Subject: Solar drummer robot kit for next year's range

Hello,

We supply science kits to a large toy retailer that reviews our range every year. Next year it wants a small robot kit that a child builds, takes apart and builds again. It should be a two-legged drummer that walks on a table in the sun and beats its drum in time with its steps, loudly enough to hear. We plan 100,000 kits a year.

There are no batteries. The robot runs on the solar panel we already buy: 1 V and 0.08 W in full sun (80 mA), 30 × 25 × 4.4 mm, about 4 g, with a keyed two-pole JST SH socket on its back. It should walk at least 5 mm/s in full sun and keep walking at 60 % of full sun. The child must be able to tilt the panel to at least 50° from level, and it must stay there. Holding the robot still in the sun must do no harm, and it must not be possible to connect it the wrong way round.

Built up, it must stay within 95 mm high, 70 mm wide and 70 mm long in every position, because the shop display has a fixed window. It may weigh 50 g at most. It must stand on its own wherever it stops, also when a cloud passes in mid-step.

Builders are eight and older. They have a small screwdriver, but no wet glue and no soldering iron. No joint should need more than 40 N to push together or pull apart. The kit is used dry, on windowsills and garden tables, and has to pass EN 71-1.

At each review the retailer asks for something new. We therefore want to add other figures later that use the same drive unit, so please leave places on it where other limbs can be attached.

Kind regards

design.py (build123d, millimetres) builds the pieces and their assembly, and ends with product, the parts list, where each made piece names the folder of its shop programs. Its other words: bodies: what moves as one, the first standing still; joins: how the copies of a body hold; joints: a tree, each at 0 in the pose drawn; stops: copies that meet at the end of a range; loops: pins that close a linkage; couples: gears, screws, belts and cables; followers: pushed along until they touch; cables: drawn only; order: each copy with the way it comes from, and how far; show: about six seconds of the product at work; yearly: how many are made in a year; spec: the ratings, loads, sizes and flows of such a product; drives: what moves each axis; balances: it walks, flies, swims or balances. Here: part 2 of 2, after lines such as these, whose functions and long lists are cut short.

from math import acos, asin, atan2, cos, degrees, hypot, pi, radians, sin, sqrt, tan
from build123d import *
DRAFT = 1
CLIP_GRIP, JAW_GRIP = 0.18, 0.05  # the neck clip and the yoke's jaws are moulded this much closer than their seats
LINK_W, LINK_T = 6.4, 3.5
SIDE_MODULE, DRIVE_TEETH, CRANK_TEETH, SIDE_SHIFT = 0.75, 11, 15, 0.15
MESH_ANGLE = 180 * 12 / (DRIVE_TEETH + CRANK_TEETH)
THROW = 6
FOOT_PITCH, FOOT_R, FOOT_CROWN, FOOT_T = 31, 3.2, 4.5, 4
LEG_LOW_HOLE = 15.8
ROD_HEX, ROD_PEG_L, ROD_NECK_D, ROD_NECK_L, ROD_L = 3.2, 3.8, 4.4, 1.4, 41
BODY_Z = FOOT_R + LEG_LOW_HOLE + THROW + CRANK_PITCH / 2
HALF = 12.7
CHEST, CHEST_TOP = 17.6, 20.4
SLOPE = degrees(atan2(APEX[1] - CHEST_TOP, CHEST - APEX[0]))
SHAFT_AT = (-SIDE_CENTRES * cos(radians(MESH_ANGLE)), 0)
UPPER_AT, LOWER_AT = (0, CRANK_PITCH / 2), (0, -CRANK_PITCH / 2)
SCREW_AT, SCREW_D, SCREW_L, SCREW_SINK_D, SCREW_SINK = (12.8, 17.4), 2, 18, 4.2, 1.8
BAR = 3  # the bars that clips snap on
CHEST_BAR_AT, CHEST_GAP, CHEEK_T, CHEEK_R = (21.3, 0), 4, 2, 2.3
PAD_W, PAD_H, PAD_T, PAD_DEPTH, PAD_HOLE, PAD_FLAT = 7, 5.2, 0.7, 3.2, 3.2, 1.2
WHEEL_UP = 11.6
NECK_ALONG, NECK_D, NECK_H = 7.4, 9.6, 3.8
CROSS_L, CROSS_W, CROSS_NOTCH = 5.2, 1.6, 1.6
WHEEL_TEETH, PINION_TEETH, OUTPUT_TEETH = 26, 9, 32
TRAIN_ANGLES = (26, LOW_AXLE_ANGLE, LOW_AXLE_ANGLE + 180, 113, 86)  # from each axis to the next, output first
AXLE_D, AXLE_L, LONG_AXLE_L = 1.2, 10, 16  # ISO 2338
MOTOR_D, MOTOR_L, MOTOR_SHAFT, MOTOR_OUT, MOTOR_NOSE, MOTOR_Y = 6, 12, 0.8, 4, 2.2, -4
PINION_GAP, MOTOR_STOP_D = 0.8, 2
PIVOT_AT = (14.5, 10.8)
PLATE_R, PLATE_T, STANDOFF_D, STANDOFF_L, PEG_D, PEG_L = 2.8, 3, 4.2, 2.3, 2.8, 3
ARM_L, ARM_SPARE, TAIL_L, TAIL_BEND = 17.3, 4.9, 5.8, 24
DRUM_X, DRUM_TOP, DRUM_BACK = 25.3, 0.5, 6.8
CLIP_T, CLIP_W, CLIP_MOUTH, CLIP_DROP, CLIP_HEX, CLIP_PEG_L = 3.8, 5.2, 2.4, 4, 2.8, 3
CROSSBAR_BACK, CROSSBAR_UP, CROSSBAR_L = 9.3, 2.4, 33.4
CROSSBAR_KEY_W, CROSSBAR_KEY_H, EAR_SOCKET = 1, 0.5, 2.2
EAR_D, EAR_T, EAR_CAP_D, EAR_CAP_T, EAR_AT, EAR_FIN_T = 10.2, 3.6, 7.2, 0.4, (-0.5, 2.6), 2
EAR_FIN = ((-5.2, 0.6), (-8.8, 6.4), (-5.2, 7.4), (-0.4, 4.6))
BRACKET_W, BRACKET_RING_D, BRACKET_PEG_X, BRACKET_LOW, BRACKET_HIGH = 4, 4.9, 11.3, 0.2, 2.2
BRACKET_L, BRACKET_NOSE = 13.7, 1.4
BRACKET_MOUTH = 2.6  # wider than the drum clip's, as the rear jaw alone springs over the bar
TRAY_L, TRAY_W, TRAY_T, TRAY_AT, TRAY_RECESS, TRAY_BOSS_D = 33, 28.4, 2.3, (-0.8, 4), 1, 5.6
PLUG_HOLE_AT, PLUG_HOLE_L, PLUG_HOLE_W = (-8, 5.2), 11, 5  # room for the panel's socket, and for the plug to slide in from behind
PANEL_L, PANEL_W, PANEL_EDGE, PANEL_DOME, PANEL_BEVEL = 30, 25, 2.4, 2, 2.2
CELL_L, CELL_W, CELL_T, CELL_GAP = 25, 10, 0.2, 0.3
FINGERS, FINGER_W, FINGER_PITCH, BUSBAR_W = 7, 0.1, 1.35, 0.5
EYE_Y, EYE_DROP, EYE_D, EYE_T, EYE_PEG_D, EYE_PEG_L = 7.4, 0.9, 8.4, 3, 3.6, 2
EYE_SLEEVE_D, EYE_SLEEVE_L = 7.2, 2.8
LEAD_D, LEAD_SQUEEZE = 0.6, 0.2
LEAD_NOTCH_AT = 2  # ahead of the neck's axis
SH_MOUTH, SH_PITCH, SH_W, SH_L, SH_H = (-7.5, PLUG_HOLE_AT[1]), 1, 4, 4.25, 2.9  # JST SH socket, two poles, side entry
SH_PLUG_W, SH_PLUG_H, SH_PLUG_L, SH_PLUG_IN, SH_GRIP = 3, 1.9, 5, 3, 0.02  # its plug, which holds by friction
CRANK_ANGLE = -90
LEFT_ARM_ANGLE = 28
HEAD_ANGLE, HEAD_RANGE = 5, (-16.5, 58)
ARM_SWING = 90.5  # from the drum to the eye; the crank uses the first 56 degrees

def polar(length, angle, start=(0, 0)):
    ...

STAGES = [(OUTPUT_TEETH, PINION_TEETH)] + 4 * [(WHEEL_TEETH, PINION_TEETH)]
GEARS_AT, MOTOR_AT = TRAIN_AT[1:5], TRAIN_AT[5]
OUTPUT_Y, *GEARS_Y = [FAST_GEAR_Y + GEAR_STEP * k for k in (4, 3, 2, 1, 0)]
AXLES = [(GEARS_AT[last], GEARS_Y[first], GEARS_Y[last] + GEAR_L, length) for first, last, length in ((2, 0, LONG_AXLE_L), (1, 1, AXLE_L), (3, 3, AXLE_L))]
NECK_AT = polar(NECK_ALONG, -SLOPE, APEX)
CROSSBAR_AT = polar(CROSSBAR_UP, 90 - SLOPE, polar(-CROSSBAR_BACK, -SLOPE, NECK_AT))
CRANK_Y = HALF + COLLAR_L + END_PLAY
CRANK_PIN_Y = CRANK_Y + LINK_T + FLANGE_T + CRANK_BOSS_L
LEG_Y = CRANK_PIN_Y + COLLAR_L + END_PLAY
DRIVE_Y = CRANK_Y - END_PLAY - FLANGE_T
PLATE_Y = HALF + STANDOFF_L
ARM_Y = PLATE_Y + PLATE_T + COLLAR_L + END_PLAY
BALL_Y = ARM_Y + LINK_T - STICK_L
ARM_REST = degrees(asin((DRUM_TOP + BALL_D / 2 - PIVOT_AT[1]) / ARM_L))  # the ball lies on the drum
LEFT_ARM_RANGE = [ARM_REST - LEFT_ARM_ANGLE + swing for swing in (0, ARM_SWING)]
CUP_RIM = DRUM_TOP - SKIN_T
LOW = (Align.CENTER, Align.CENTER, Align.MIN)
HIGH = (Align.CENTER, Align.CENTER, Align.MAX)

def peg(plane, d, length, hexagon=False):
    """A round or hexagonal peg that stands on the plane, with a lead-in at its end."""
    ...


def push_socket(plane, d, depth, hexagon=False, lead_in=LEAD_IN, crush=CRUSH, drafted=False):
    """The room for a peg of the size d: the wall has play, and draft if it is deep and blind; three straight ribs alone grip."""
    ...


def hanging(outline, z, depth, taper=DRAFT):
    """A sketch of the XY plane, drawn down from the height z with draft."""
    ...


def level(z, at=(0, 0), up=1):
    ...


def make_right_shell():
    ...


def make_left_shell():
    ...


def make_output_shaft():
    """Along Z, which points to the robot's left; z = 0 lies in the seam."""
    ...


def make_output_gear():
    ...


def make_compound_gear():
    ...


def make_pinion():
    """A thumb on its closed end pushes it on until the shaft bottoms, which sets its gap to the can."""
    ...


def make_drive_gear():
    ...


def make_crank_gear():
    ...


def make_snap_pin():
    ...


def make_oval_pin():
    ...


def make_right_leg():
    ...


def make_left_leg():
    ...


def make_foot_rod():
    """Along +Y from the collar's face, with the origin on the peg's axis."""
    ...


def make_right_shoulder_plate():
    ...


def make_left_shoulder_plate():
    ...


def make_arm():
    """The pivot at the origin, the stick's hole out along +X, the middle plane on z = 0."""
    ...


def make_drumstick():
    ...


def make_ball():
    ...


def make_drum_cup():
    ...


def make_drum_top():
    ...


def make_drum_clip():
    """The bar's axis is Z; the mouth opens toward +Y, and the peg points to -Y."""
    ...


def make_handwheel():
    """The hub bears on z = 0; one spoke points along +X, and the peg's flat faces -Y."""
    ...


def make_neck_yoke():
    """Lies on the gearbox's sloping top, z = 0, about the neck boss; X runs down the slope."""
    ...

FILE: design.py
def ear(left):
    """The origin lies on the crossbar's axis, in the ear's inner face."""
    fin = [(EAR_AT[0] + x, EAR_AT[1] + y) for x, y in EAR_FIN]
    with BuildPart() as part:
        with Locations(EAR_AT):
            Cone(EAR_D / 2 - EAR_T * tan(radians(DRAFT)), EAR_D / 2, EAR_T, align=LOW)
        with BuildSketch(mode=Mode.PRIVATE) as blade:
            Polygon(EAR_AT, *fin[::-1], align=None)
            fillet(blade.vertices().sort_by(Axis.Y)[-2:], 0.6)
        add(hanging(blade.sketch, EAR_T, EAR_FIN_T))
        with Locations(level(EAR_T, EAR_AT)):
            Cone(EAR_CAP_D / 2 + 0.2, EAR_CAP_D / 2 - 0.1, EAR_CAP_T, align=LOW)
        with BuildSketch(level(EAR_T - EAR_FIN_T, EAR_AT)):  # hollow behind the fin
            Polygon((-5, 2.6), (-3, 4.9), (-5.4, 6.2), (-7, 5.7), align=None)
        extrude(amount=EAR_FIN_T - 1, mode=Mode.SUBTRACT)
        with BuildSketch(level(0, EAR_AT)):  # cored out above the socket
            with Locations((0, 1.8)):
                SlotOverall(6, 3)
        extrude(amount=EAR_T - 1, taper=DRAFT, mode=Mode.SUBTRACT)
        add(push_socket(level(0, up=-1), BAR, EAR_SOCKET), mode=Mode.SUBTRACT)
        Box(CROSSBAR_KEY_W + 0.1, BAR / 2 + CROSSBAR_KEY_H + 0.1, EAR_SOCKET, rotation=(0, 0, -SLOPE), align=(Align.CENTER, Align.MIN, Align.MIN), mode=Mode.SUBTRACT)
        if left:
            mirror(about=Plane.XY, mode=Mode.REPLACE)
    return part.part


def make_right_ear():
    return ear(left=False)


def make_left_ear():
    return ear(left=True)


def make_neck_bracket():
    """The crossbar's axis is Z, X is forward and Y up; the clip's long rear jaw springs on the bar and holds the head's tilt."""
    stop = radians(SLOPE + HEAD_ANGLE + HEAD_RANGE[0])
    sole = [(x, (NECK_H - CROSSBAR_UP - x * sin(stop)) / cos(stop)) for x in (BRACKET_L - BRACKET_NOSE, BRACKET_L)]
    with BuildPart() as part:
        with BuildSketch():
            Circle(BRACKET_RING_D / 2)
            with Locations((0, BRACKET_LOW)):
                Rectangle(BRACKET_L, BRACKET_HIGH - BRACKET_LOW, align=(Align.MIN, Align.MIN))
            # the nose stops the nod on the front of the neck, so that a finger on the head cannot lever the yoke up
            Polygon(*sole, *((x, BRACKET_LOW) for x, _ in sole[::-1]), align=None)
            with Locations((1, BRACKET_HIGH)):  # the tray lies on this, so that a press on the head goes straight into the bar
                Rectangle(BRACKET_PEG_X - TRAY_BOSS_D / 2 - 1.2, TRAY_AT[1] - BRACKET_HIGH, align=(Align.MIN, Align.MIN))
            Circle((BAR - CLIP_GRIP) / 2, mode=Mode.SUBTRACT)
            mouth = [(BRACKET_MOUTH / 2, 0), (BRACKET_MOUTH / 2, -1.3), (BRACKET_MOUTH / 2 + 0.8, -3)]
            Polygon(*((-x, y) for x, y in mouth), *mouth[::-1], align=None, mode=Mode.SUBTRACT)
        extrude(amount=BRACKET_W / 2, both=True)
        for way in (1, -1):  # cored from both sides
            with BuildSketch(level(way * BRACKET_W / 2, (BRACKET_PEG_X / 2 - 0.4, (BRACKET_LOW + TRAY_AT[1]) / 2), way)):
                RectangleRounded(4, 1.6, 0.4)
            extrude(amount=-1.2, mode=Mode.SUBTRACT)
        add(peg(Plane((BRACKET_PEG_X, BRACKET_HIGH, 0), x_dir=(1, 0, 0), z_dir=(0, 1, 0)), CLIP_HEX, CLIP_PEG_L, hexagon=True))
    return part.part


def make_panel_tray():
    """The origin lies in the middle of the underside."""
    socket_at, socket_low = (BRACKET_PEG_X - TRAY_AT[0], 0), BRACKET_HIGH - TRAY_AT[1]
    with BuildPart() as part:
        with BuildSketch():
            RectangleRounded(TRAY_L, TRAY_W, 0.6)
        extrude(amount=TRAY_T, taper=DRAFT)
        chamfer(part.faces().sort_by(Axis.Z)[-1].edges(), 0.2)
        with Locations(socket_at):
            Cylinder(TRAY_BOSS_D / 2, -socket_low, align=HIGH)
        for way in (1, -1):  # eye pegs, on ribs under the front edge
            front = Plane((TRAY_L / 2, way * EYE_Y, -EYE_DROP), x_dir=(0, 1, 0), z_dir=(1, 0, 0))
            add(peg(front, EYE_PEG_D, EYE_PEG_L))
            with BuildSketch(front):
                Circle(EYE_PEG_D / 2)
                Rectangle(EYE_PEG_D, EYE_DROP + 0.5, align=(Align.CENTER, Align.MIN))
            extrude(amount=-EYE_SLEEVE_L - 1)
        with BuildSketch(level(TRAY_T)):
            RectangleRounded(PANEL_L + 0.4, PANEL_W + 0.4, 0.5)
        extrude(amount=-TRAY_RECESS, mode=Mode.SUBTRACT)
        add(push_socket(level(socket_low, socket_at, -1), CLIP_HEX, TRAY_T - socket_low, hexagon=True), mode=Mode.SUBTRACT)
        with BuildSketch():
            with Locations(PLUG_HOLE_AT):
                RectangleRounded(PLUG_HOLE_L, PLUG_HOLE_W, 0.5)
        extrude(amount=TRAY_T, mode=Mode.SUBTRACT)
    return part.part


def make_eye():
    """The ring's back lies on z = 0; the half sleeve behind it cups the tray's rib from -Y."""
    with BuildPart() as part:
        Cylinder(EYE_D / 2, EYE_T, align=LOW)
        chamfer(part.faces().sort_by(Axis.Z)[-1].edges(), 0.5)
        with BuildSketch():
            Circle(EYE_SLEEVE_D / 2)
            Circle(EYE_PEG_D / 2 + 0.4, mode=Mode.SUBTRACT)
            with Locations((0, EYE_DROP - 0.1)):
                Rectangle(EYE_D, EYE_D, align=(Align.CENTER, Align.MIN), mode=Mode.SUBTRACT)
        extrude(amount=-EYE_SLEEVE_L)
        add(push_socket(level(0, up=-1), EYE_PEG_D, EYE_T), mode=Mode.SUBTRACT)
        with Locations(level(EYE_T)):
            Cone(EYE_PEG_D / 2, EYE_PEG_D / 2 + 0.7, 0.9, align=HIGH, mode=Mode.SUBTRACT)
    return part.part


# Bought parts
def cell_outlines():
    """Two cells side by side, in series."""
    with BuildSketch(level(PANEL_EDGE + PANEL_DOME)) as cells:
        with GridLocations(0, CELL_W + CELL_GAP, 1, 2):
            Rectangle(CELL_L, CELL_W)
    return cells.sketch


def collector_lines():
    """Each cell has its fingers, and a busbar with a soldered tab."""
    busbar = CELL_L / 2 - BUSBAR_W - 0.1
    with BuildSketch(level(PANEL_EDGE + PANEL_DOME)) as lines:
        with GridLocations(0, CELL_W + CELL_GAP, 1, 2):
            with GridLocations(0, FINGER_PITCH, 1, FINGERS):
                Rectangle(2 * busbar, FINGER_W)
            with Locations((busbar, 0)):
                Rectangle(BUSBAR_W, CELL_W - 0.6)
            with Locations((busbar, -FINGER_PITCH * (FINGERS - 1) / 2)):
                Rectangle(0.9, 0.9)
    return lines.sketch


def solder_pads():
    with BuildSketch(level(0, polar(SH_L - 0.2, 0, SH_MOUTH))) as pads:  # under the socket's tails
        with GridLocations(0, SH_PITCH, 1, 2):
            Rectangle(1.5, 0.6)
    return pads.sketch


def plug_section(grip=0.0):
    """The plug's nose, seen along X; a rib off its middle lets it in one way round only."""
    with BuildSketch(Plane.YZ) as section:
        Rectangle(SH_PLUG_W + grip, SH_PLUG_H + grip)
        with Locations((SH_PITCH, -SH_PLUG_H / 2)):
            Rectangle(0.5, 0.4)
    return section.sketch


def make_solar_panel():
    with BuildPart() as part:
        with BuildSketch():
            RectangleRounded(PANEL_L, PANEL_W, 0.4)
        extrude(amount=PANEL_EDGE)
        for inset, rise in ((0, 0), (0.3, 0.55), (1, 1)):
            with BuildSketch(level(PANEL_EDGE + rise * PANEL_DOME)):
                RectangleRounded(PANEL_L - 2 * inset * PANEL_BEVEL, PANEL_W - 2 * inset * PANEL_BEVEL, 0.4)
        loft()
        extrude(cell_outlines(), amount=-CELL_T, mode=Mode.SUBTRACT)
        extrude(solder_pads(), amount=0.1, mode=Mode.SUBTRACT)
    return part.part


def make_solar_cells():
    with BuildPart() as part:
        extrude(cell_outlines(), amount=-CELL_T)
        extrude(collector_lines(), amount=-CELL_T / 2, mode=Mode.SUBTRACT)
    return part.part


def make_solar_conductors():
    with BuildPart() as part:
        extrude(collector_lines(), amount=-CELL_T / 2)
        extrude(solder_pads(), amount=0.1)
    return part.part


def make_solar_socket():
    """The origin lies in the middle of the mouth, which opens toward -X."""
    with BuildPart() as part:
        Box(SH_L, SH_W, SH_H, align=(Align.MIN, Align.CENTER, Align.CENTER))
        extrude(plug_section(), amount=SH_PLUG_IN, mode=Mode.SUBTRACT)
    return part.part


def make_motor_plug():
    with BuildPart() as part:
        extrude(plug_section(SH_GRIP), amount=SH_PLUG_IN)
        chamfer(part.faces().sort_by(Axis.X)[-1].edges().filter_by(lambda edge: edge.length > 1.5), 0.15)
        Box(SH_PLUG_L - SH_PLUG_IN, SH_W, SH_H - 0.2, align=(Align.MAX, Align.CENTER, Align.CENTER))
    return part.part


def make_motor_can():
    with BuildPart() as part:
        Cylinder(MOTOR_D / 2, MOTOR_L, align=HIGH)
        fillet(part.edges().group_by(Axis.Z)[-1], 0.4)
        Cylinder(MOTOR_NOSE / 2, 0.5, align=LOW)
        with Locations((0, 0, -MOTOR_L)):
            Cylinder(MOTOR_D / 2 - 0.5, 0.4, align=LOW, mode=Mode.SUBTRACT)
        with Locations((0, 0, 0.5)):
            Hole(MOTOR_SHAFT / 2 + 0.03, MOTOR_L - 1.5)
    return part.part


def make_motor_shaft():
    with BuildPart() as part:
        with Locations((0, 0, MOTOR_OUT)):
            Cylinder(MOTOR_SHAFT / 2, MOTOR_OUT + MOTOR_L - 3, align=HIGH)
        chamfer(part.edges().group_by(Axis.Z)[-1], 0.1)
    return part.part


def steel_pin(length):
    with BuildPart() as part:
        Cylinder(AXLE_D / 2, length, align=LOW)
        chamfer(part.edges().filter_by(GeomType.CIRCLE), 0.15)
    return part.part


def make_axle():
    return steel_pin(AXLE_L)


def make_long_axle():
    return steel_pin(LONG_AXLE_L)


def make_screw():  # closes the gearbox
    with BuildPart() as part:
        Cylinder(1.9, 1.66, align=LOW)
        fillet(part.faces().sort_by(Axis.Z)[-1].edges(), 0.7)
        Cylinder(SCREW_D / 2, SCREW_L - 1.6, align=HIGH)
        with Locations((0, 0, -SCREW_L)):
            Cone(0.2, SCREW_D / 2, 1.6, align=LOW)
        with BuildSketch(level(1.66)):  # cross recess
            Rectangle(2.1, 0.5)
            Rectangle(0.5, 2.1)
        extrude(amount=-1, mode=Mode.SUBTRACT)
    return part.part


# Places
RIGHT, LEFT = -1, 1
SIDES = (RIGHT, LEFT)


def spot(at, y=0):
    """A place on the gearbox, in the robot's frame."""
    return (at[0], y, BODY_Z + at[1])


def across(at, y, angle=0, facing=RIGHT):
    """A piece's Z along the robot's Y, and its X turned up from forward by the angle."""
    return Location(Plane(spot(at, y), x_dir=(cos(radians(angle)), 0, sin(radians(angle))), z_dir=(0, facing, 0)))


def upright(at, pitch=0):
    """A piece's Z up and its X forward, with the nose raised by the pitch."""
    return Location(spot(at), (0, -pitch, 0))


def meshed(teeth, angle, toward, other_teeth):
    """The angle of a tooth of the gear that lies in that direction and meshes with this one."""
    return toward + 180 - (180 - teeth * (toward - angle)) / other_teeth


CRANK_ANGLES = {RIGHT: CRANK_ANGLE, LEFT: CRANK_ANGLE + 180}
ARM_ANGLES = {RIGHT: ARM_REST, LEFT: LEFT_ARM_ANGLE}
TRAIN_PHASES = [meshed(CRANK_TEETH, CRANK_ANGLE, MESH_ANGLE + 180, DRIVE_TEETH)]
for (wheel, pinion), angle in zip(STAGES, TRAIN_ANGLES):
    TRAIN_PHASES.append(meshed(wheel, TRAIN_PHASES[-1], angle, pinion))
CRANK_PINS_AT = {side: [polar(THROW, CRANK_ANGLES[side], at) for at in (UPPER_AT, LOWER_AT)] for side in SIDES}
FEET_AT = {side: polar(LEG_LOW_HOLE, -90, CRANK_PINS_AT[side][1]) for side in SIDES}
STICKS_AT = {side: polar(ARM_L, ARM_ANGLES[side], PIVOT_AT) for side in SIDES}
HEAD = upright(CROSSBAR_AT, HEAD_ANGLE)
TRAY = HEAD * Pos(TRAY_AT[0], 0, TRAY_AT[1])
PANEL = TRAY * Pos(0, 0, TRAY_T - TRAY_RECESS)
CONNECTOR = PANEL * Pos(*SH_MOUTH, -SH_H / 2)
LONG_AXLE_PLACE, *AXLE_PLACES = [across(at, (start + end - length) / 2, 0, LEFT) for at, start, end, length in AXLES]
DRUM = upright((DRUM_X, CUP_RIM))
FORWARD = Location(Plane.YZ)

if __name__ == "__main__":
    compound_gear, axle, drive_gear, crank_gear = make_compound_gear(), make_axle(), make_drive_gear(), make_crank_gear()
    snap_pin, oval_pin, foot_rod, eye = make_snap_pin(), make_oval_pin(), make_foot_rod(), make_eye()
    arm, drumstick, ball = make_arm(), make_drumstick(), make_ball()
    assembly = Compound(children=[
        across((0, 0), 0) * make_left_shell(),  # Left shell-1
        across((0, 0), 0) * make_right_shell(),  # Right shell-1
        across(SCREW_AT, SCREW_SINK - HALF) * make_screw(),  # Screw-1
        across(MOTOR_AT, MOTOR_Y) * make_motor_can(),  # Motor can-1
        across(MOTOR_AT, MOTOR_Y) * make_motor_shaft(),  # Motor shaft-1
        across(MOTOR_AT, MOTOR_Y - PINION_GAP, TRAIN_PHASES[5]) * make_pinion(),  # Pinion-1
        LONG_AXLE_PLACE * make_long_axle(),  # Long axle-1
        *[place * axle for place in AXLE_PLACES],  # Axle
        *[across(at, y, phase, LEFT) * compound_gear for at, y, phase in zip(GEARS_AT, GEARS_Y, TRAIN_PHASES[1:])],  # Compound gear
        across(SHAFT_AT, 0, TRAIN_PHASES[0], LEFT) * make_output_shaft(),  # Output shaft-1
        across(SHAFT_AT, OUTPUT_Y, TRAIN_PHASES[0], LEFT) * make_output_gear(),  # Output gear-1
        *[across(SHAFT_AT, side * DRIVE_Y, TRAIN_PHASES[0] + CRANK_ANGLES[side] - CRANK_ANGLE, side) * drive_gear for side in SIDES],  # Drive gear
        *[across(at, side * CRANK_Y, CRANK_ANGLES[side], side) * crank_gear for side in SIDES for at in (UPPER_AT, LOWER_AT)],  # Crank gear
        *[across(UPPER_AT, side * HALF, 0, side) * oval_pin for side in SIDES],  # Oval pin
        *[across(LOWER_AT, side * HALF, 0, side) * snap_pin for side in SIDES],  # Snap pin
        *[across(PIVOT_AT, side * (PLATE_Y + PLATE_T), 70, side) * snap_pin for side in SIDES],  # Snap pin
        *[across(at, side * CRANK_PIN_Y, turn, side) * snap_pin for side in SIDES for at, turn in zip(CRANK_PINS_AT[side], (90, 125))],  # Snap pin
        across(FEET_AT[RIGHT], -LEG_Y) * make_right_leg(),  # Right leg-1
        across(FEET_AT[LEFT], LEG_Y) * make_left_leg(),  # Left leg-1
        *[Location(spot(polar(way * FOOT_PITCH / 2, 0, FEET_AT[side]), side * (LEG_Y - ROD_NECK_L)), 90 + 90 * side) * foot_rod for side in SIDES for way in (1, -1)],  # Foot rod
        across(PIVOT_AT, -PLATE_Y) * make_right_shoulder_plate(),  # Right shoulder plate-1
        across(PIVOT_AT, PLATE_Y) * make_left_shoulder_plate(),  # Left shoulder plate-1
        *[across(PIVOT_AT, side * (ARM_Y + LINK_T / 2), ARM_ANGLES[side]) * arm for side in SIDES],  # Arm
        *[across(STICKS_AT[side], side * (ARM_Y + LINK_T), 0, side) * drumstick for side in SIDES],  # Drumstick
        *[across(STICKS_AT[side], side * BALL_Y, 0, side) * ball for side in SIDES],  # Ball
        across(CHEST_BAR_AT, 0) * make_drum_clip(),  # Drum clip-1
        DRUM * make_drum_cup(),  # Drum cup-1
        DRUM * make_drum_top(),  # Drum top-1
        upright((CHEST + PAD_T, WHEEL_UP)) * FORWARD * make_handwheel(),  # Handwheel-1
        upright(NECK_AT, -SLOPE) * make_neck_yoke(),  # Neck yoke-1
        across(CROSSBAR_AT, EAR_SOCKET - CROSSBAR_L / 2) * make_right_ear(),  # Right ear-1
        across(CROSSBAR_AT, CROSSBAR_L / 2 - EAR_SOCKET) * make_left_ear(),  # Left ear-1
        across(CROSSBAR_AT, 0, HEAD_ANGLE) * make_neck_bracket(),  # Neck bracket-1
        TRAY * make_panel_tray(),  # Panel tray-1
        *[TRAY * Pos(TRAY_L / 2, side * EYE_Y, -EYE_DROP) * FORWARD * eye for side in SIDES],  # Eye
        PANEL * make_solar_panel(),  # Solar panel-1
        PANEL * make_solar_cells(),  # Solar cells-1
        PANEL * make_solar_conductors(),  # Solar conductors-1
        CONNECTOR * make_solar_socket(),  # Solar socket-1
        CONNECTOR * make_motor_plug(),  # Motor plug-1
    ])


def moulded(folder, material, colour):
    return {"folder": folder, "material": material, "finish": colour + " plastic"}


def hinge(name, on, moves, at, y=0, **more):
    """Positive turns are counter-clockwise as seen from the robot's right."""
    return {"name": name, "type": "hinge", "on": on, "moves": moves, "at": spot(at, y), "axis": [0, -1, 0], **more}


def gears(follows, drive, ratio, *between):
    return {"follows": follows, "drive": drive, "ratio": -ratio, "between": between}


def put(*copies, way, travel):
    return {"put": copies, "from": way, "travel": travel}


def lead(colour, pole):
    """One of the two leads, from the motor's rear cap through the neck's notch and a slack loop over the crossbar to the plug."""
    motor, neck = upright(MOTOR_AT), upright(NECK_AT, -SLOPE)
    apart, inside = pole * LEAD_D / 2, (CROSS_W - LEAD_D) / 2 - 0.05
    ahead, plug_end = LEAD_NOTCH_AT - apart, SH_PLUG_IN - SH_PLUG_L
    way = [
        ("body", motor, (0, MOTOR_Y + MOTOR_L - 0.4, 2 * apart), (0, 1, 0)),
        ("body", motor, (2.4, 10, 2 * apart), (1, 0, 0)),
        ("body", motor, (4.8, 7.6, 2 * apart), (0, -1, 0)),
        ("body", neck, (ahead, 2.6, -3.3 + apart), (0, -1, 0)),
        ("body", neck, (ahead, inside, -1), (0, 0, 1)),
        ("body", neck, (ahead, inside, NECK_H - 0.2), (0, 0, 1)),
        ("body", neck, (ahead - 0.3, 1.8, NECK_H + 1), (0, 1, 0)),
        ("body", neck, (ahead - 1, 6.4, NECK_H + 2.1), (-0.3, 1, 0.3)),
        ("head", HEAD, (7, 10 - apart, 0.6), (-0.8, 0, 0.6)),
        ("head", HEAD, (0, 10.4 - apart, 2.6), (-1, 0, 0)),
        ("head", CONNECTOR, (plug_end - 0.5, 5.2 - apart, -1.5), (-1, 0, 0)),
        ("head", CONNECTOR, (plug_end - 2.8 + apart, 2.6, -0.9), (0, -1, 0.3)),
        ("head", CONNECTOR, (plug_end, pole * SH_PITCH / 2, 0), (1, 0, 0)),
    ]
    through = [[body, (frame * Pos(point)).position, (Rot(frame.orientation) * Pos(heading)).position] for body, frame, point, heading in way]
    return {"d": LEAD_D, "finish": colour + " plastic", "through": through}


ORANGE, BLACK, WHITE, GREY = "#f07f22", "black", "white", "#9a9c9f"
ACETAL = "acetal (POM)"
MOTOR = "coreless motor 6 x 12, shaft 0.8, 1.5 V, 12000 rpm, 15 mA free, 7 ohm, CW from the shaft end with red on plus"
SOLAR = "small solar panel 1 V 0.08 W, two cells, 30 x 25 x 4.4, epoxy, with JST SH socket"
UP, FROM_RIGHT, FROM_LEFT = [0, 0, 1], [0, -1, 0], [0, 1, 0]
NECK_UP = [sin(radians(SLOPE)), 0, cos(radians(SLOPE))]
HEAD_UP, HEAD_FORWARD = [-sin(radians(HEAD_ANGLE)), 0, cos(radians(HEAD_ANGLE))], [cos(radians(HEAD_ANGLE)), 0, sin(radians(HEAD_ANGLE))]

product = {
    "name": "Solar robot kit, built as the walking drummer",
    "yearly": 100000,
    "pieces": {
        "Left shell": moulded("left_shell", "ABS", ORANGE),
        "Right shell": moulded("right_shell", "ABS", ORANGE),
        "Output shaft": moulded("output_shaft", ACETAL, ORANGE),
        "Panel tray": moulded("panel_tray", "ABS", ORANGE),
        "Pinion": moulded("pinion", ACETAL, WHITE),
        "Compound gear": moulded("compound_gear", ACETAL, WHITE),
        "Output gear": moulded("output_gear", ACETAL, WHITE),
        "Drive gear": moulded("drive_gear", ACETAL, WHITE),
        "Crank gear": moulded("crank_gear", ACETAL, WHITE),
        "Snap pin": moulded("snap_pin", "PA6", GREY),
        "Oval pin": moulded("oval_pin", "PA6", GREY),
        "Drum clip": moulded("drum_clip", "PA6", GREY),
        "Neck bracket": moulded("neck_bracket", "PA6", GREY),
        "Right leg": moulded("right_leg", "ABS", BLACK),
        "Left leg": moulded("left_leg", "ABS", BLACK),
        "Foot rod": moulded("foot_rod", "ABS", BLACK),
        "Right shoulder plate": moulded("right_shoulder_plate", "ABS", BLACK),
        "Left shoulder plate": moulded("left_shoulder_plate", "ABS", BLACK),
        "Arm": moulded("arm", "ABS", BLACK),
        "Drumstick": moulded("drumstick", "ABS", BLACK),
        "Drum top": moulded("drum_top", "ABS", BLACK),
        "Handwheel": moulded("handwheel", "ABS", BLACK),
        "Neck yoke": moulded("neck_yoke", "ABS", BLACK),
        "Eye": moulded("eye", "ABS", BLACK),
        "Ball": moulded("ball", "ABS", WHITE),
        "Drum cup": moulded("drum_cup", "ABS", WHITE),
        "Right ear": moulded("right_ear", "ABS", WHITE),
        "Left ear": moulded("left_ear", "ABS", WHITE),
        "Screw": {"bought": "TAPPING 2x18"},
        "Axle": {"bought": f"ISO2338 {AXLE_D}x{AXLE_L}"},
        "Long axle": {"bought": f"ISO2338 {AXLE_D}x{LONG_AXLE_L}"},
        "Motor can": {"bought": MOTOR, "material": "steel, nickel plated", "finish": "nickel", "grams": 1.33},
        "Motor shaft": {"bought": MOTOR, "material": "stainless steel", "finish": "steel", "grams": 0.07},
        "Solar panel": {"bought": SOLAR, "material": "fibreglass and epoxy", "finish": "black plastic", "grams": 4},
        "Solar cells": {"bought": SOLAR, "material": "silicon", "finish": "#1d1d3d plastic", "grams": 0.2},
        "Solar conductors": {"bought": SOLAR, "material": "tinned copper", "finish": "tinned", "grams": 0.05},
        "Solar socket": {"bought": SOLAR, "material": "nylon and tinned brass", "finish": "white plastic", "grams": 0.06},
        "Motor plug": {"bought": "JST SH plug, 2 poles, keyed, 1 A, crimped on the motor's leads", "material": "nylon and tinned bronze", "finish": "white plastic", "grams": 0.04},
    },
    "bodies": {
        "body": ["Left shell-1", "Right shell-1"],
        "rotor": ["Motor shaft-1", "Pinion-1"],
        "fast gear": ["Compound gear-4"],
        "second gear": ["Compound gear-3"],
        "middle gear": ["Compound gear-2"],
        "slow gear": ["Compound gear-1"],
        "output": ["Output shaft-1", "Output gear-1", "Drive gear-1", "Drive gear-2"],
        "right upper crank": ["Crank gear-1", "Snap pin-5"],
        "right lower crank": ["Crank gear-2", "Snap pin-6"],
        "left upper crank": ["Crank gear-3", "Snap pin-7"],
        "left lower crank": ["Crank gear-4", "Snap pin-8"],
        "right leg": ["Right leg-1", "Foot rod-1", "Foot rod-2"],
        "left leg": ["Left leg-1", "Foot rod-3", "Foot rod-4"],
        "right arm": ["Arm-1", "Drumstick-1", "Ball-1"],
        "left arm": ["Arm-2", "Drumstick-2", "Ball-2"],
        "head": ["Neck bracket-1", "Panel tray-1", "Eye-1", "Eye-2", "Solar panel-1", "Solar cells-1", "Solar conductors-1", "Solar socket-1", "Motor plug-1"],
    },
    "joins": [
        # Pegs, plugs and axles sit on crush ribs, and the gears on the output shaft are also keyed and trapped
        *[[a, b, "press"] for a, b in (
            ("Right shell-1", "Left shell-1"), ("Motor can-1", "Left shell-1"), ("Pinion-1", "Motor shaft-1"),
            *((axle, half) for axle in ("Long axle-1", "Axle-1", "Axle-2") for half in ("Left shell-1", "Right shell-1")),
            ("Output gear-1", "Output shaft-1"), ("Drive gear-1", "Output shaft-1"), ("Drive gear-2", "Output shaft-1"),
            ("Oval pin-1", "Right shell-1"), ("Oval pin-2", "Left shell-1"), ("Snap pin-1", "Right shell-1"), ("Snap pin-2", "Left shell-1"),
            ("Right shoulder plate-1", "Right shell-1"), ("Left shoulder plate-1", "Left shell-1"),
            ("Snap pin-3", "Right shoulder plate-1"), ("Snap pin-4", "Left shoulder plate-1"),
            *((f"Snap pin-{k + 4}", f"Crank gear-{k}") for k in (1, 2, 3, 4)),
            ("Foot rod-1", "Right leg-1"), ("Foot rod-2", "Right leg-1"), ("Foot rod-3", "Left leg-1"), ("Foot rod-4", "Left leg-1"),
            *((f"Drumstick-{k}", f"{piece}-{k}") for k in (1, 2) for piece in ("Arm", "Ball")),
            ("Drum clip-1", "Drum cup-1"), ("Drum top-1", "Drum cup-1"),
            ("Handwheel-1", "Left shell-1"), ("Motor plug-1", "Solar socket-1"),
            ("Right ear-1", "Neck yoke-1"), ("Left ear-1", "Neck yoke-1"),
            ("Neck bracket-1", "Panel tray-1"), ("Eye-1", "Panel tray-1"), ("Eye-2", "Panel tray-1"),
        )],
        # The head, crank gears, arms and legs snap on and then turn there
        *[[a, b, "snap"] for a, b in (
            ("Drum clip-1", "Right shell-1"), ("Drum clip-1", "Left shell-1"), ("Neck bracket-1", "Neck yoke-1"),
            ("Neck yoke-1", "Right shell-1"), ("Neck yoke-1", "Left shell-1"),
            ("Crank gear-1", "Oval pin-1"), ("Crank gear-2", "Snap pin-1"), ("Crank gear-3", "Oval pin-2"), ("Crank gear-4", "Snap pin-2"),
            ("Arm-1", "Snap pin-3"), ("Arm-2", "Snap pin-4"),
            ("Right leg-1", "Snap pin-5"), ("Right leg-1", "Snap pin-6"), ("Left leg-1", "Snap pin-7"), ("Left leg-1", "Snap pin-8"),
        )],
        ["Solar cells-1", "Solar panel-1", "glue"],  # sold potted in the panel's epoxy
        ["Solar socket-1", "Solar panel-1", "solder"],  # sold soldered to the panel's board
        ["Solar panel-1", "Panel tray-1", "glue"],  # double-sided tape, which peels off
    ],
    "joints": [
        # Forward is negative; through six meshes the motor then turns clockwise, and its keyed plug allows no other way.
        # Turned backward by hand, a crank's boss stops against an arm's tail
        hinge("stride", "body", "right upper crank", UPPER_AT, -CRANK_Y),
        hinge("right lower crank", "body", "right lower crank", LOWER_AT, -CRANK_Y),
        hinge("left upper crank", "body", "left upper crank", UPPER_AT, CRANK_Y),
        hinge("left lower crank", "body", "left lower crank", LOWER_AT, CRANK_Y),
        hinge("output", "body", "output", SHAFT_AT),
        *[hinge(name, "body", name, at, y) for name, at, y in zip(("slow gear", "middle gear", "second gear", "fast gear"), GEARS_AT, GEARS_Y)],
        hinge("rotor", "body", "rotor", MOTOR_AT, MOTOR_Y),
        hinge("right hip", "right upper crank", "right leg", CRANK_PINS_AT[RIGHT][0], -LEG_Y),
        hinge("left hip", "left upper crank", "left leg", CRANK_PINS_AT[LEFT][0], LEG_Y),
        hinge("right shoulder", "body", "right arm", PIVOT_AT, -ARM_Y, range=[0, ARM_SWING]),
        hinge("left shoulder", "body", "left arm", PIVOT_AT, ARM_Y, range=LEFT_ARM_RANGE, holds_by="posed"),
        hinge("head tilt", "body", "head", CROSSBAR_AT, range=HEAD_RANGE, holds_by=["Neck bracket-1", "Neck yoke-1"]),
    ],
    "loops": [
        {"between": ["right leg", "right lower crank"], "at": spot(CRANK_PINS_AT[RIGHT][1], -LEG_Y), "axis": [0, 1, 0]},
        {"between": ["left leg", "left lower crank"], "at": spot(CRANK_PINS_AT[LEFT][1], LEG_Y), "axis": [0, 1, 0]},
    ],
    "couples": [
        gears("output", "stride", CRANK_TEETH / DRIVE_TEETH, "Drive gear-1", "Crank gear-1"),
        gears("right lower crank", "output", DRIVE_TEETH / CRANK_TEETH, "Crank gear-2", "Drive gear-1"),
        gears("left upper crank", "output", DRIVE_TEETH / CRANK_TEETH, "Crank gear-3", "Drive gear-2"),
        gears("left lower crank", "output", DRIVE_TEETH / CRANK_TEETH, "Crank gear-4", "Drive gear-2"),
        gears("slow gear", "output", OUTPUT_TEETH / PINION_TEETH, "Compound gear-1", "Output gear-1"),
        gears("middle gear", "slow gear", WHEEL_TEETH / PINION_TEETH, "Compound gear-2", "Compound gear-1"),
        gears("second gear", "middle gear", WHEEL_TEETH / PINION_TEETH, "Compound gear-3", "Compound gear-2"),
        gears("fast gear", "second gear", WHEEL_TEETH / PINION_TEETH, "Compound gear-4", "Compound gear-3"),
        gears("rotor", "fast gear", WHEEL_TEETH / PINION_TEETH, "Pinion-1", "Compound gear-4"),
    ],
    "followers": [  # the upper crank's boss presses the tail down, and the arm drops by its weight
        {"joint": "right shoulder", "between": ["Arm-1", "Crank gear-1"], "toward": -1},
        {"joint": "left shoulder", "between": ["Arm-2", "Crank gear-3"], "toward": -1},
    ],
    "stops": [
        {"joint": "right shoulder", "at": 0, "between": ["Ball-1", "Drum top-1"]},
        {"joint": "right shoulder", "at": ARM_SWING, "between": ["Ball-1", "Eye-1"]},
        {"joint": "left shoulder", "at": LEFT_ARM_RANGE[0], "between": ["Ball-2", "Drum top-1"]},
        {"joint": "left shoulder", "at": LEFT_ARM_RANGE[1], "between": ["Ball-2", "Eye-2"]},
        {"joint": "head tilt", "at": HEAD_RANGE[0], "between": ["Neck bracket-1", "Right shell-1"]},
        {"joint": "head tilt", "at": HEAD_RANGE[1], "between": ["Panel tray-1", "Right shell-1"]},
    ],
    # The motor gives 1.11 mN m/A beyond its 15 mA. Geared 338 to 1, it is rated with the train run dry (36 %): 80 mA gives 8.8 mN m, 85 mA 9.4.
    # Lifting the body on one foot, friction and tripping an arm take 4 to 5 mN m. Teeth and axles get silicone grease (60 %),
    # so a step needs 33 to 37 mA, under 45 % of full sun; dry, it needs 53 to 61 %. The cranks turn at about 23 rpm.
    "drives": [{"joint": "stride", "by": ["Motor can-1", "Motor shaft-1"], "rated": 0.0088, "peak": 0.0094, "speed": 140, "brake": False}],
    "balances": True,  # it walks, and stands on one foot without power
    # One rail: the solar panel feeds the motor directly. Two cells of 2.5 cm2 and 16 % give 1 V and 80 mA in full sun (85 mA shorted, 1.2 V open).
    # Red lead: the plug's plus pole to the motor's plus. Black lead: the motor's minus to the minus pole. Both are 0.6 mm, good for 0.5 A.
    # The kit has no driver, switch, brake, encoder or sensor: shade stops it.
    "cables": [lead("red", 1), lead("black", -1)],

    "order": [
        put("Left shell-1", way=UP, travel=10),
        put("Motor can-1", "Motor shaft-1", way=FROM_RIGHT, travel=15),  # pushed on the can's face; its leads go into the neck's notch, the plug hangs outside
        put("Pinion-1", way=FROM_RIGHT, travel=6),
        put("Long axle-1", "Axle-1", "Axle-2", way=FROM_RIGHT, travel=18),
        {"group": "output", "steps": [put("Output shaft-1", way=UP, travel=10), put("Output gear-1", way=FROM_LEFT, travel=20)]},
        put("@output", way=FROM_RIGHT, travel=30),
        *[put(f"Compound gear-{k}", way=FROM_RIGHT, travel=22) for k in (1, 2, 3, 4)],  # each with a trace of silicone grease
        put("Right shell-1", way=FROM_RIGHT, travel=24),
        put("Screw-1", way=FROM_RIGHT, travel=25),
        *[step for way, plate, k in ((FROM_RIGHT, "Right shoulder plate-1", 1), (FROM_LEFT, "Left shoulder plate-1", 2)) for step in (
            put(plate, way=way, travel=10),
            put(f"Drive gear-{k}", f"Oval pin-{k}", f"Snap pin-{k}", way=way, travel=12),
            put(f"Crank gear-{2 * k - 1}", f"Crank gear-{2 * k}", way=way, travel=10),
        )],
        {"group": "drum", "steps": [put("Drum cup-1", way=UP, travel=10), put("Drum clip-1", way=UP, travel=10), put("Drum top-1", way=UP, travel=10)]},
        put("@drum", way=[0, 0, -1], travel=18),
        put("Handwheel-1", way=[1, 0, 0], travel=25),
        put("Neck yoke-1", way=NECK_UP, travel=10),
        {"group": "head", "steps": [
            put("Panel tray-1", way=UP, travel=10),
            put("Solar panel-1", "Solar cells-1", "Solar conductors-1", "Solar socket-1", way=HEAD_UP, travel=8),
            put("Eye-1", "Eye-2", way=HEAD_FORWARD, travel=8),
            put("Neck bracket-1", way=[-v for v in HEAD_UP], travel=10),
        ]},
        put("@head", way=HEAD_UP, travel=12),
        {"put": ["Motor plug-1"], "path": [[-length * v for v in way] for way, length in ((HEAD_FORWARD, SH_PLUG_IN + 0.3), (HEAD_UP, 3), (HEAD_FORWARD, 12))]},
        put("Right ear-1", way=FROM_RIGHT, travel=6),
        put("Left ear-1", way=FROM_LEFT, travel=6),
        *[step for way, name, k in ((FROM_RIGHT, "Right", 1), (FROM_LEFT, "Left", 2)) for step in (
            put(f"Snap pin-{k + 2}", f"Snap pin-{2 * k + 3}", f"Snap pin-{2 * k + 4}", way=way, travel=12),
            {"group": f"{name} arm", "steps": [put(f"Arm-{k}", way=UP, travel=10), put(f"Drumstick-{k}", way=way, travel=18), put(f"Ball-{k}", way=[-v for v in way], travel=18)]},
            put(f"@{name} arm", way=way, travel=28),
            {"group": f"{name} leg", "steps": [put(f"{name} leg-1", way=UP, travel=10), put(f"Foot rod-{2 * k - 1}", f"Foot rod-{2 * k}", way=[-v for v in way], travel=8)]},
            put(f"@{name} leg", way=way, travel=50),
        )],
    ],
    "show": [
        {"move": {"head tilt": 40}, "seconds": 0.7},
        {"move": {"head tilt": 0}, "seconds": 0.6},
        {"move": {"stride": -720}, "seconds": 5.2, "steady": True},
    ],
    "spec": {"grams": 40, "volts": 1, "watts": 0.08},
}
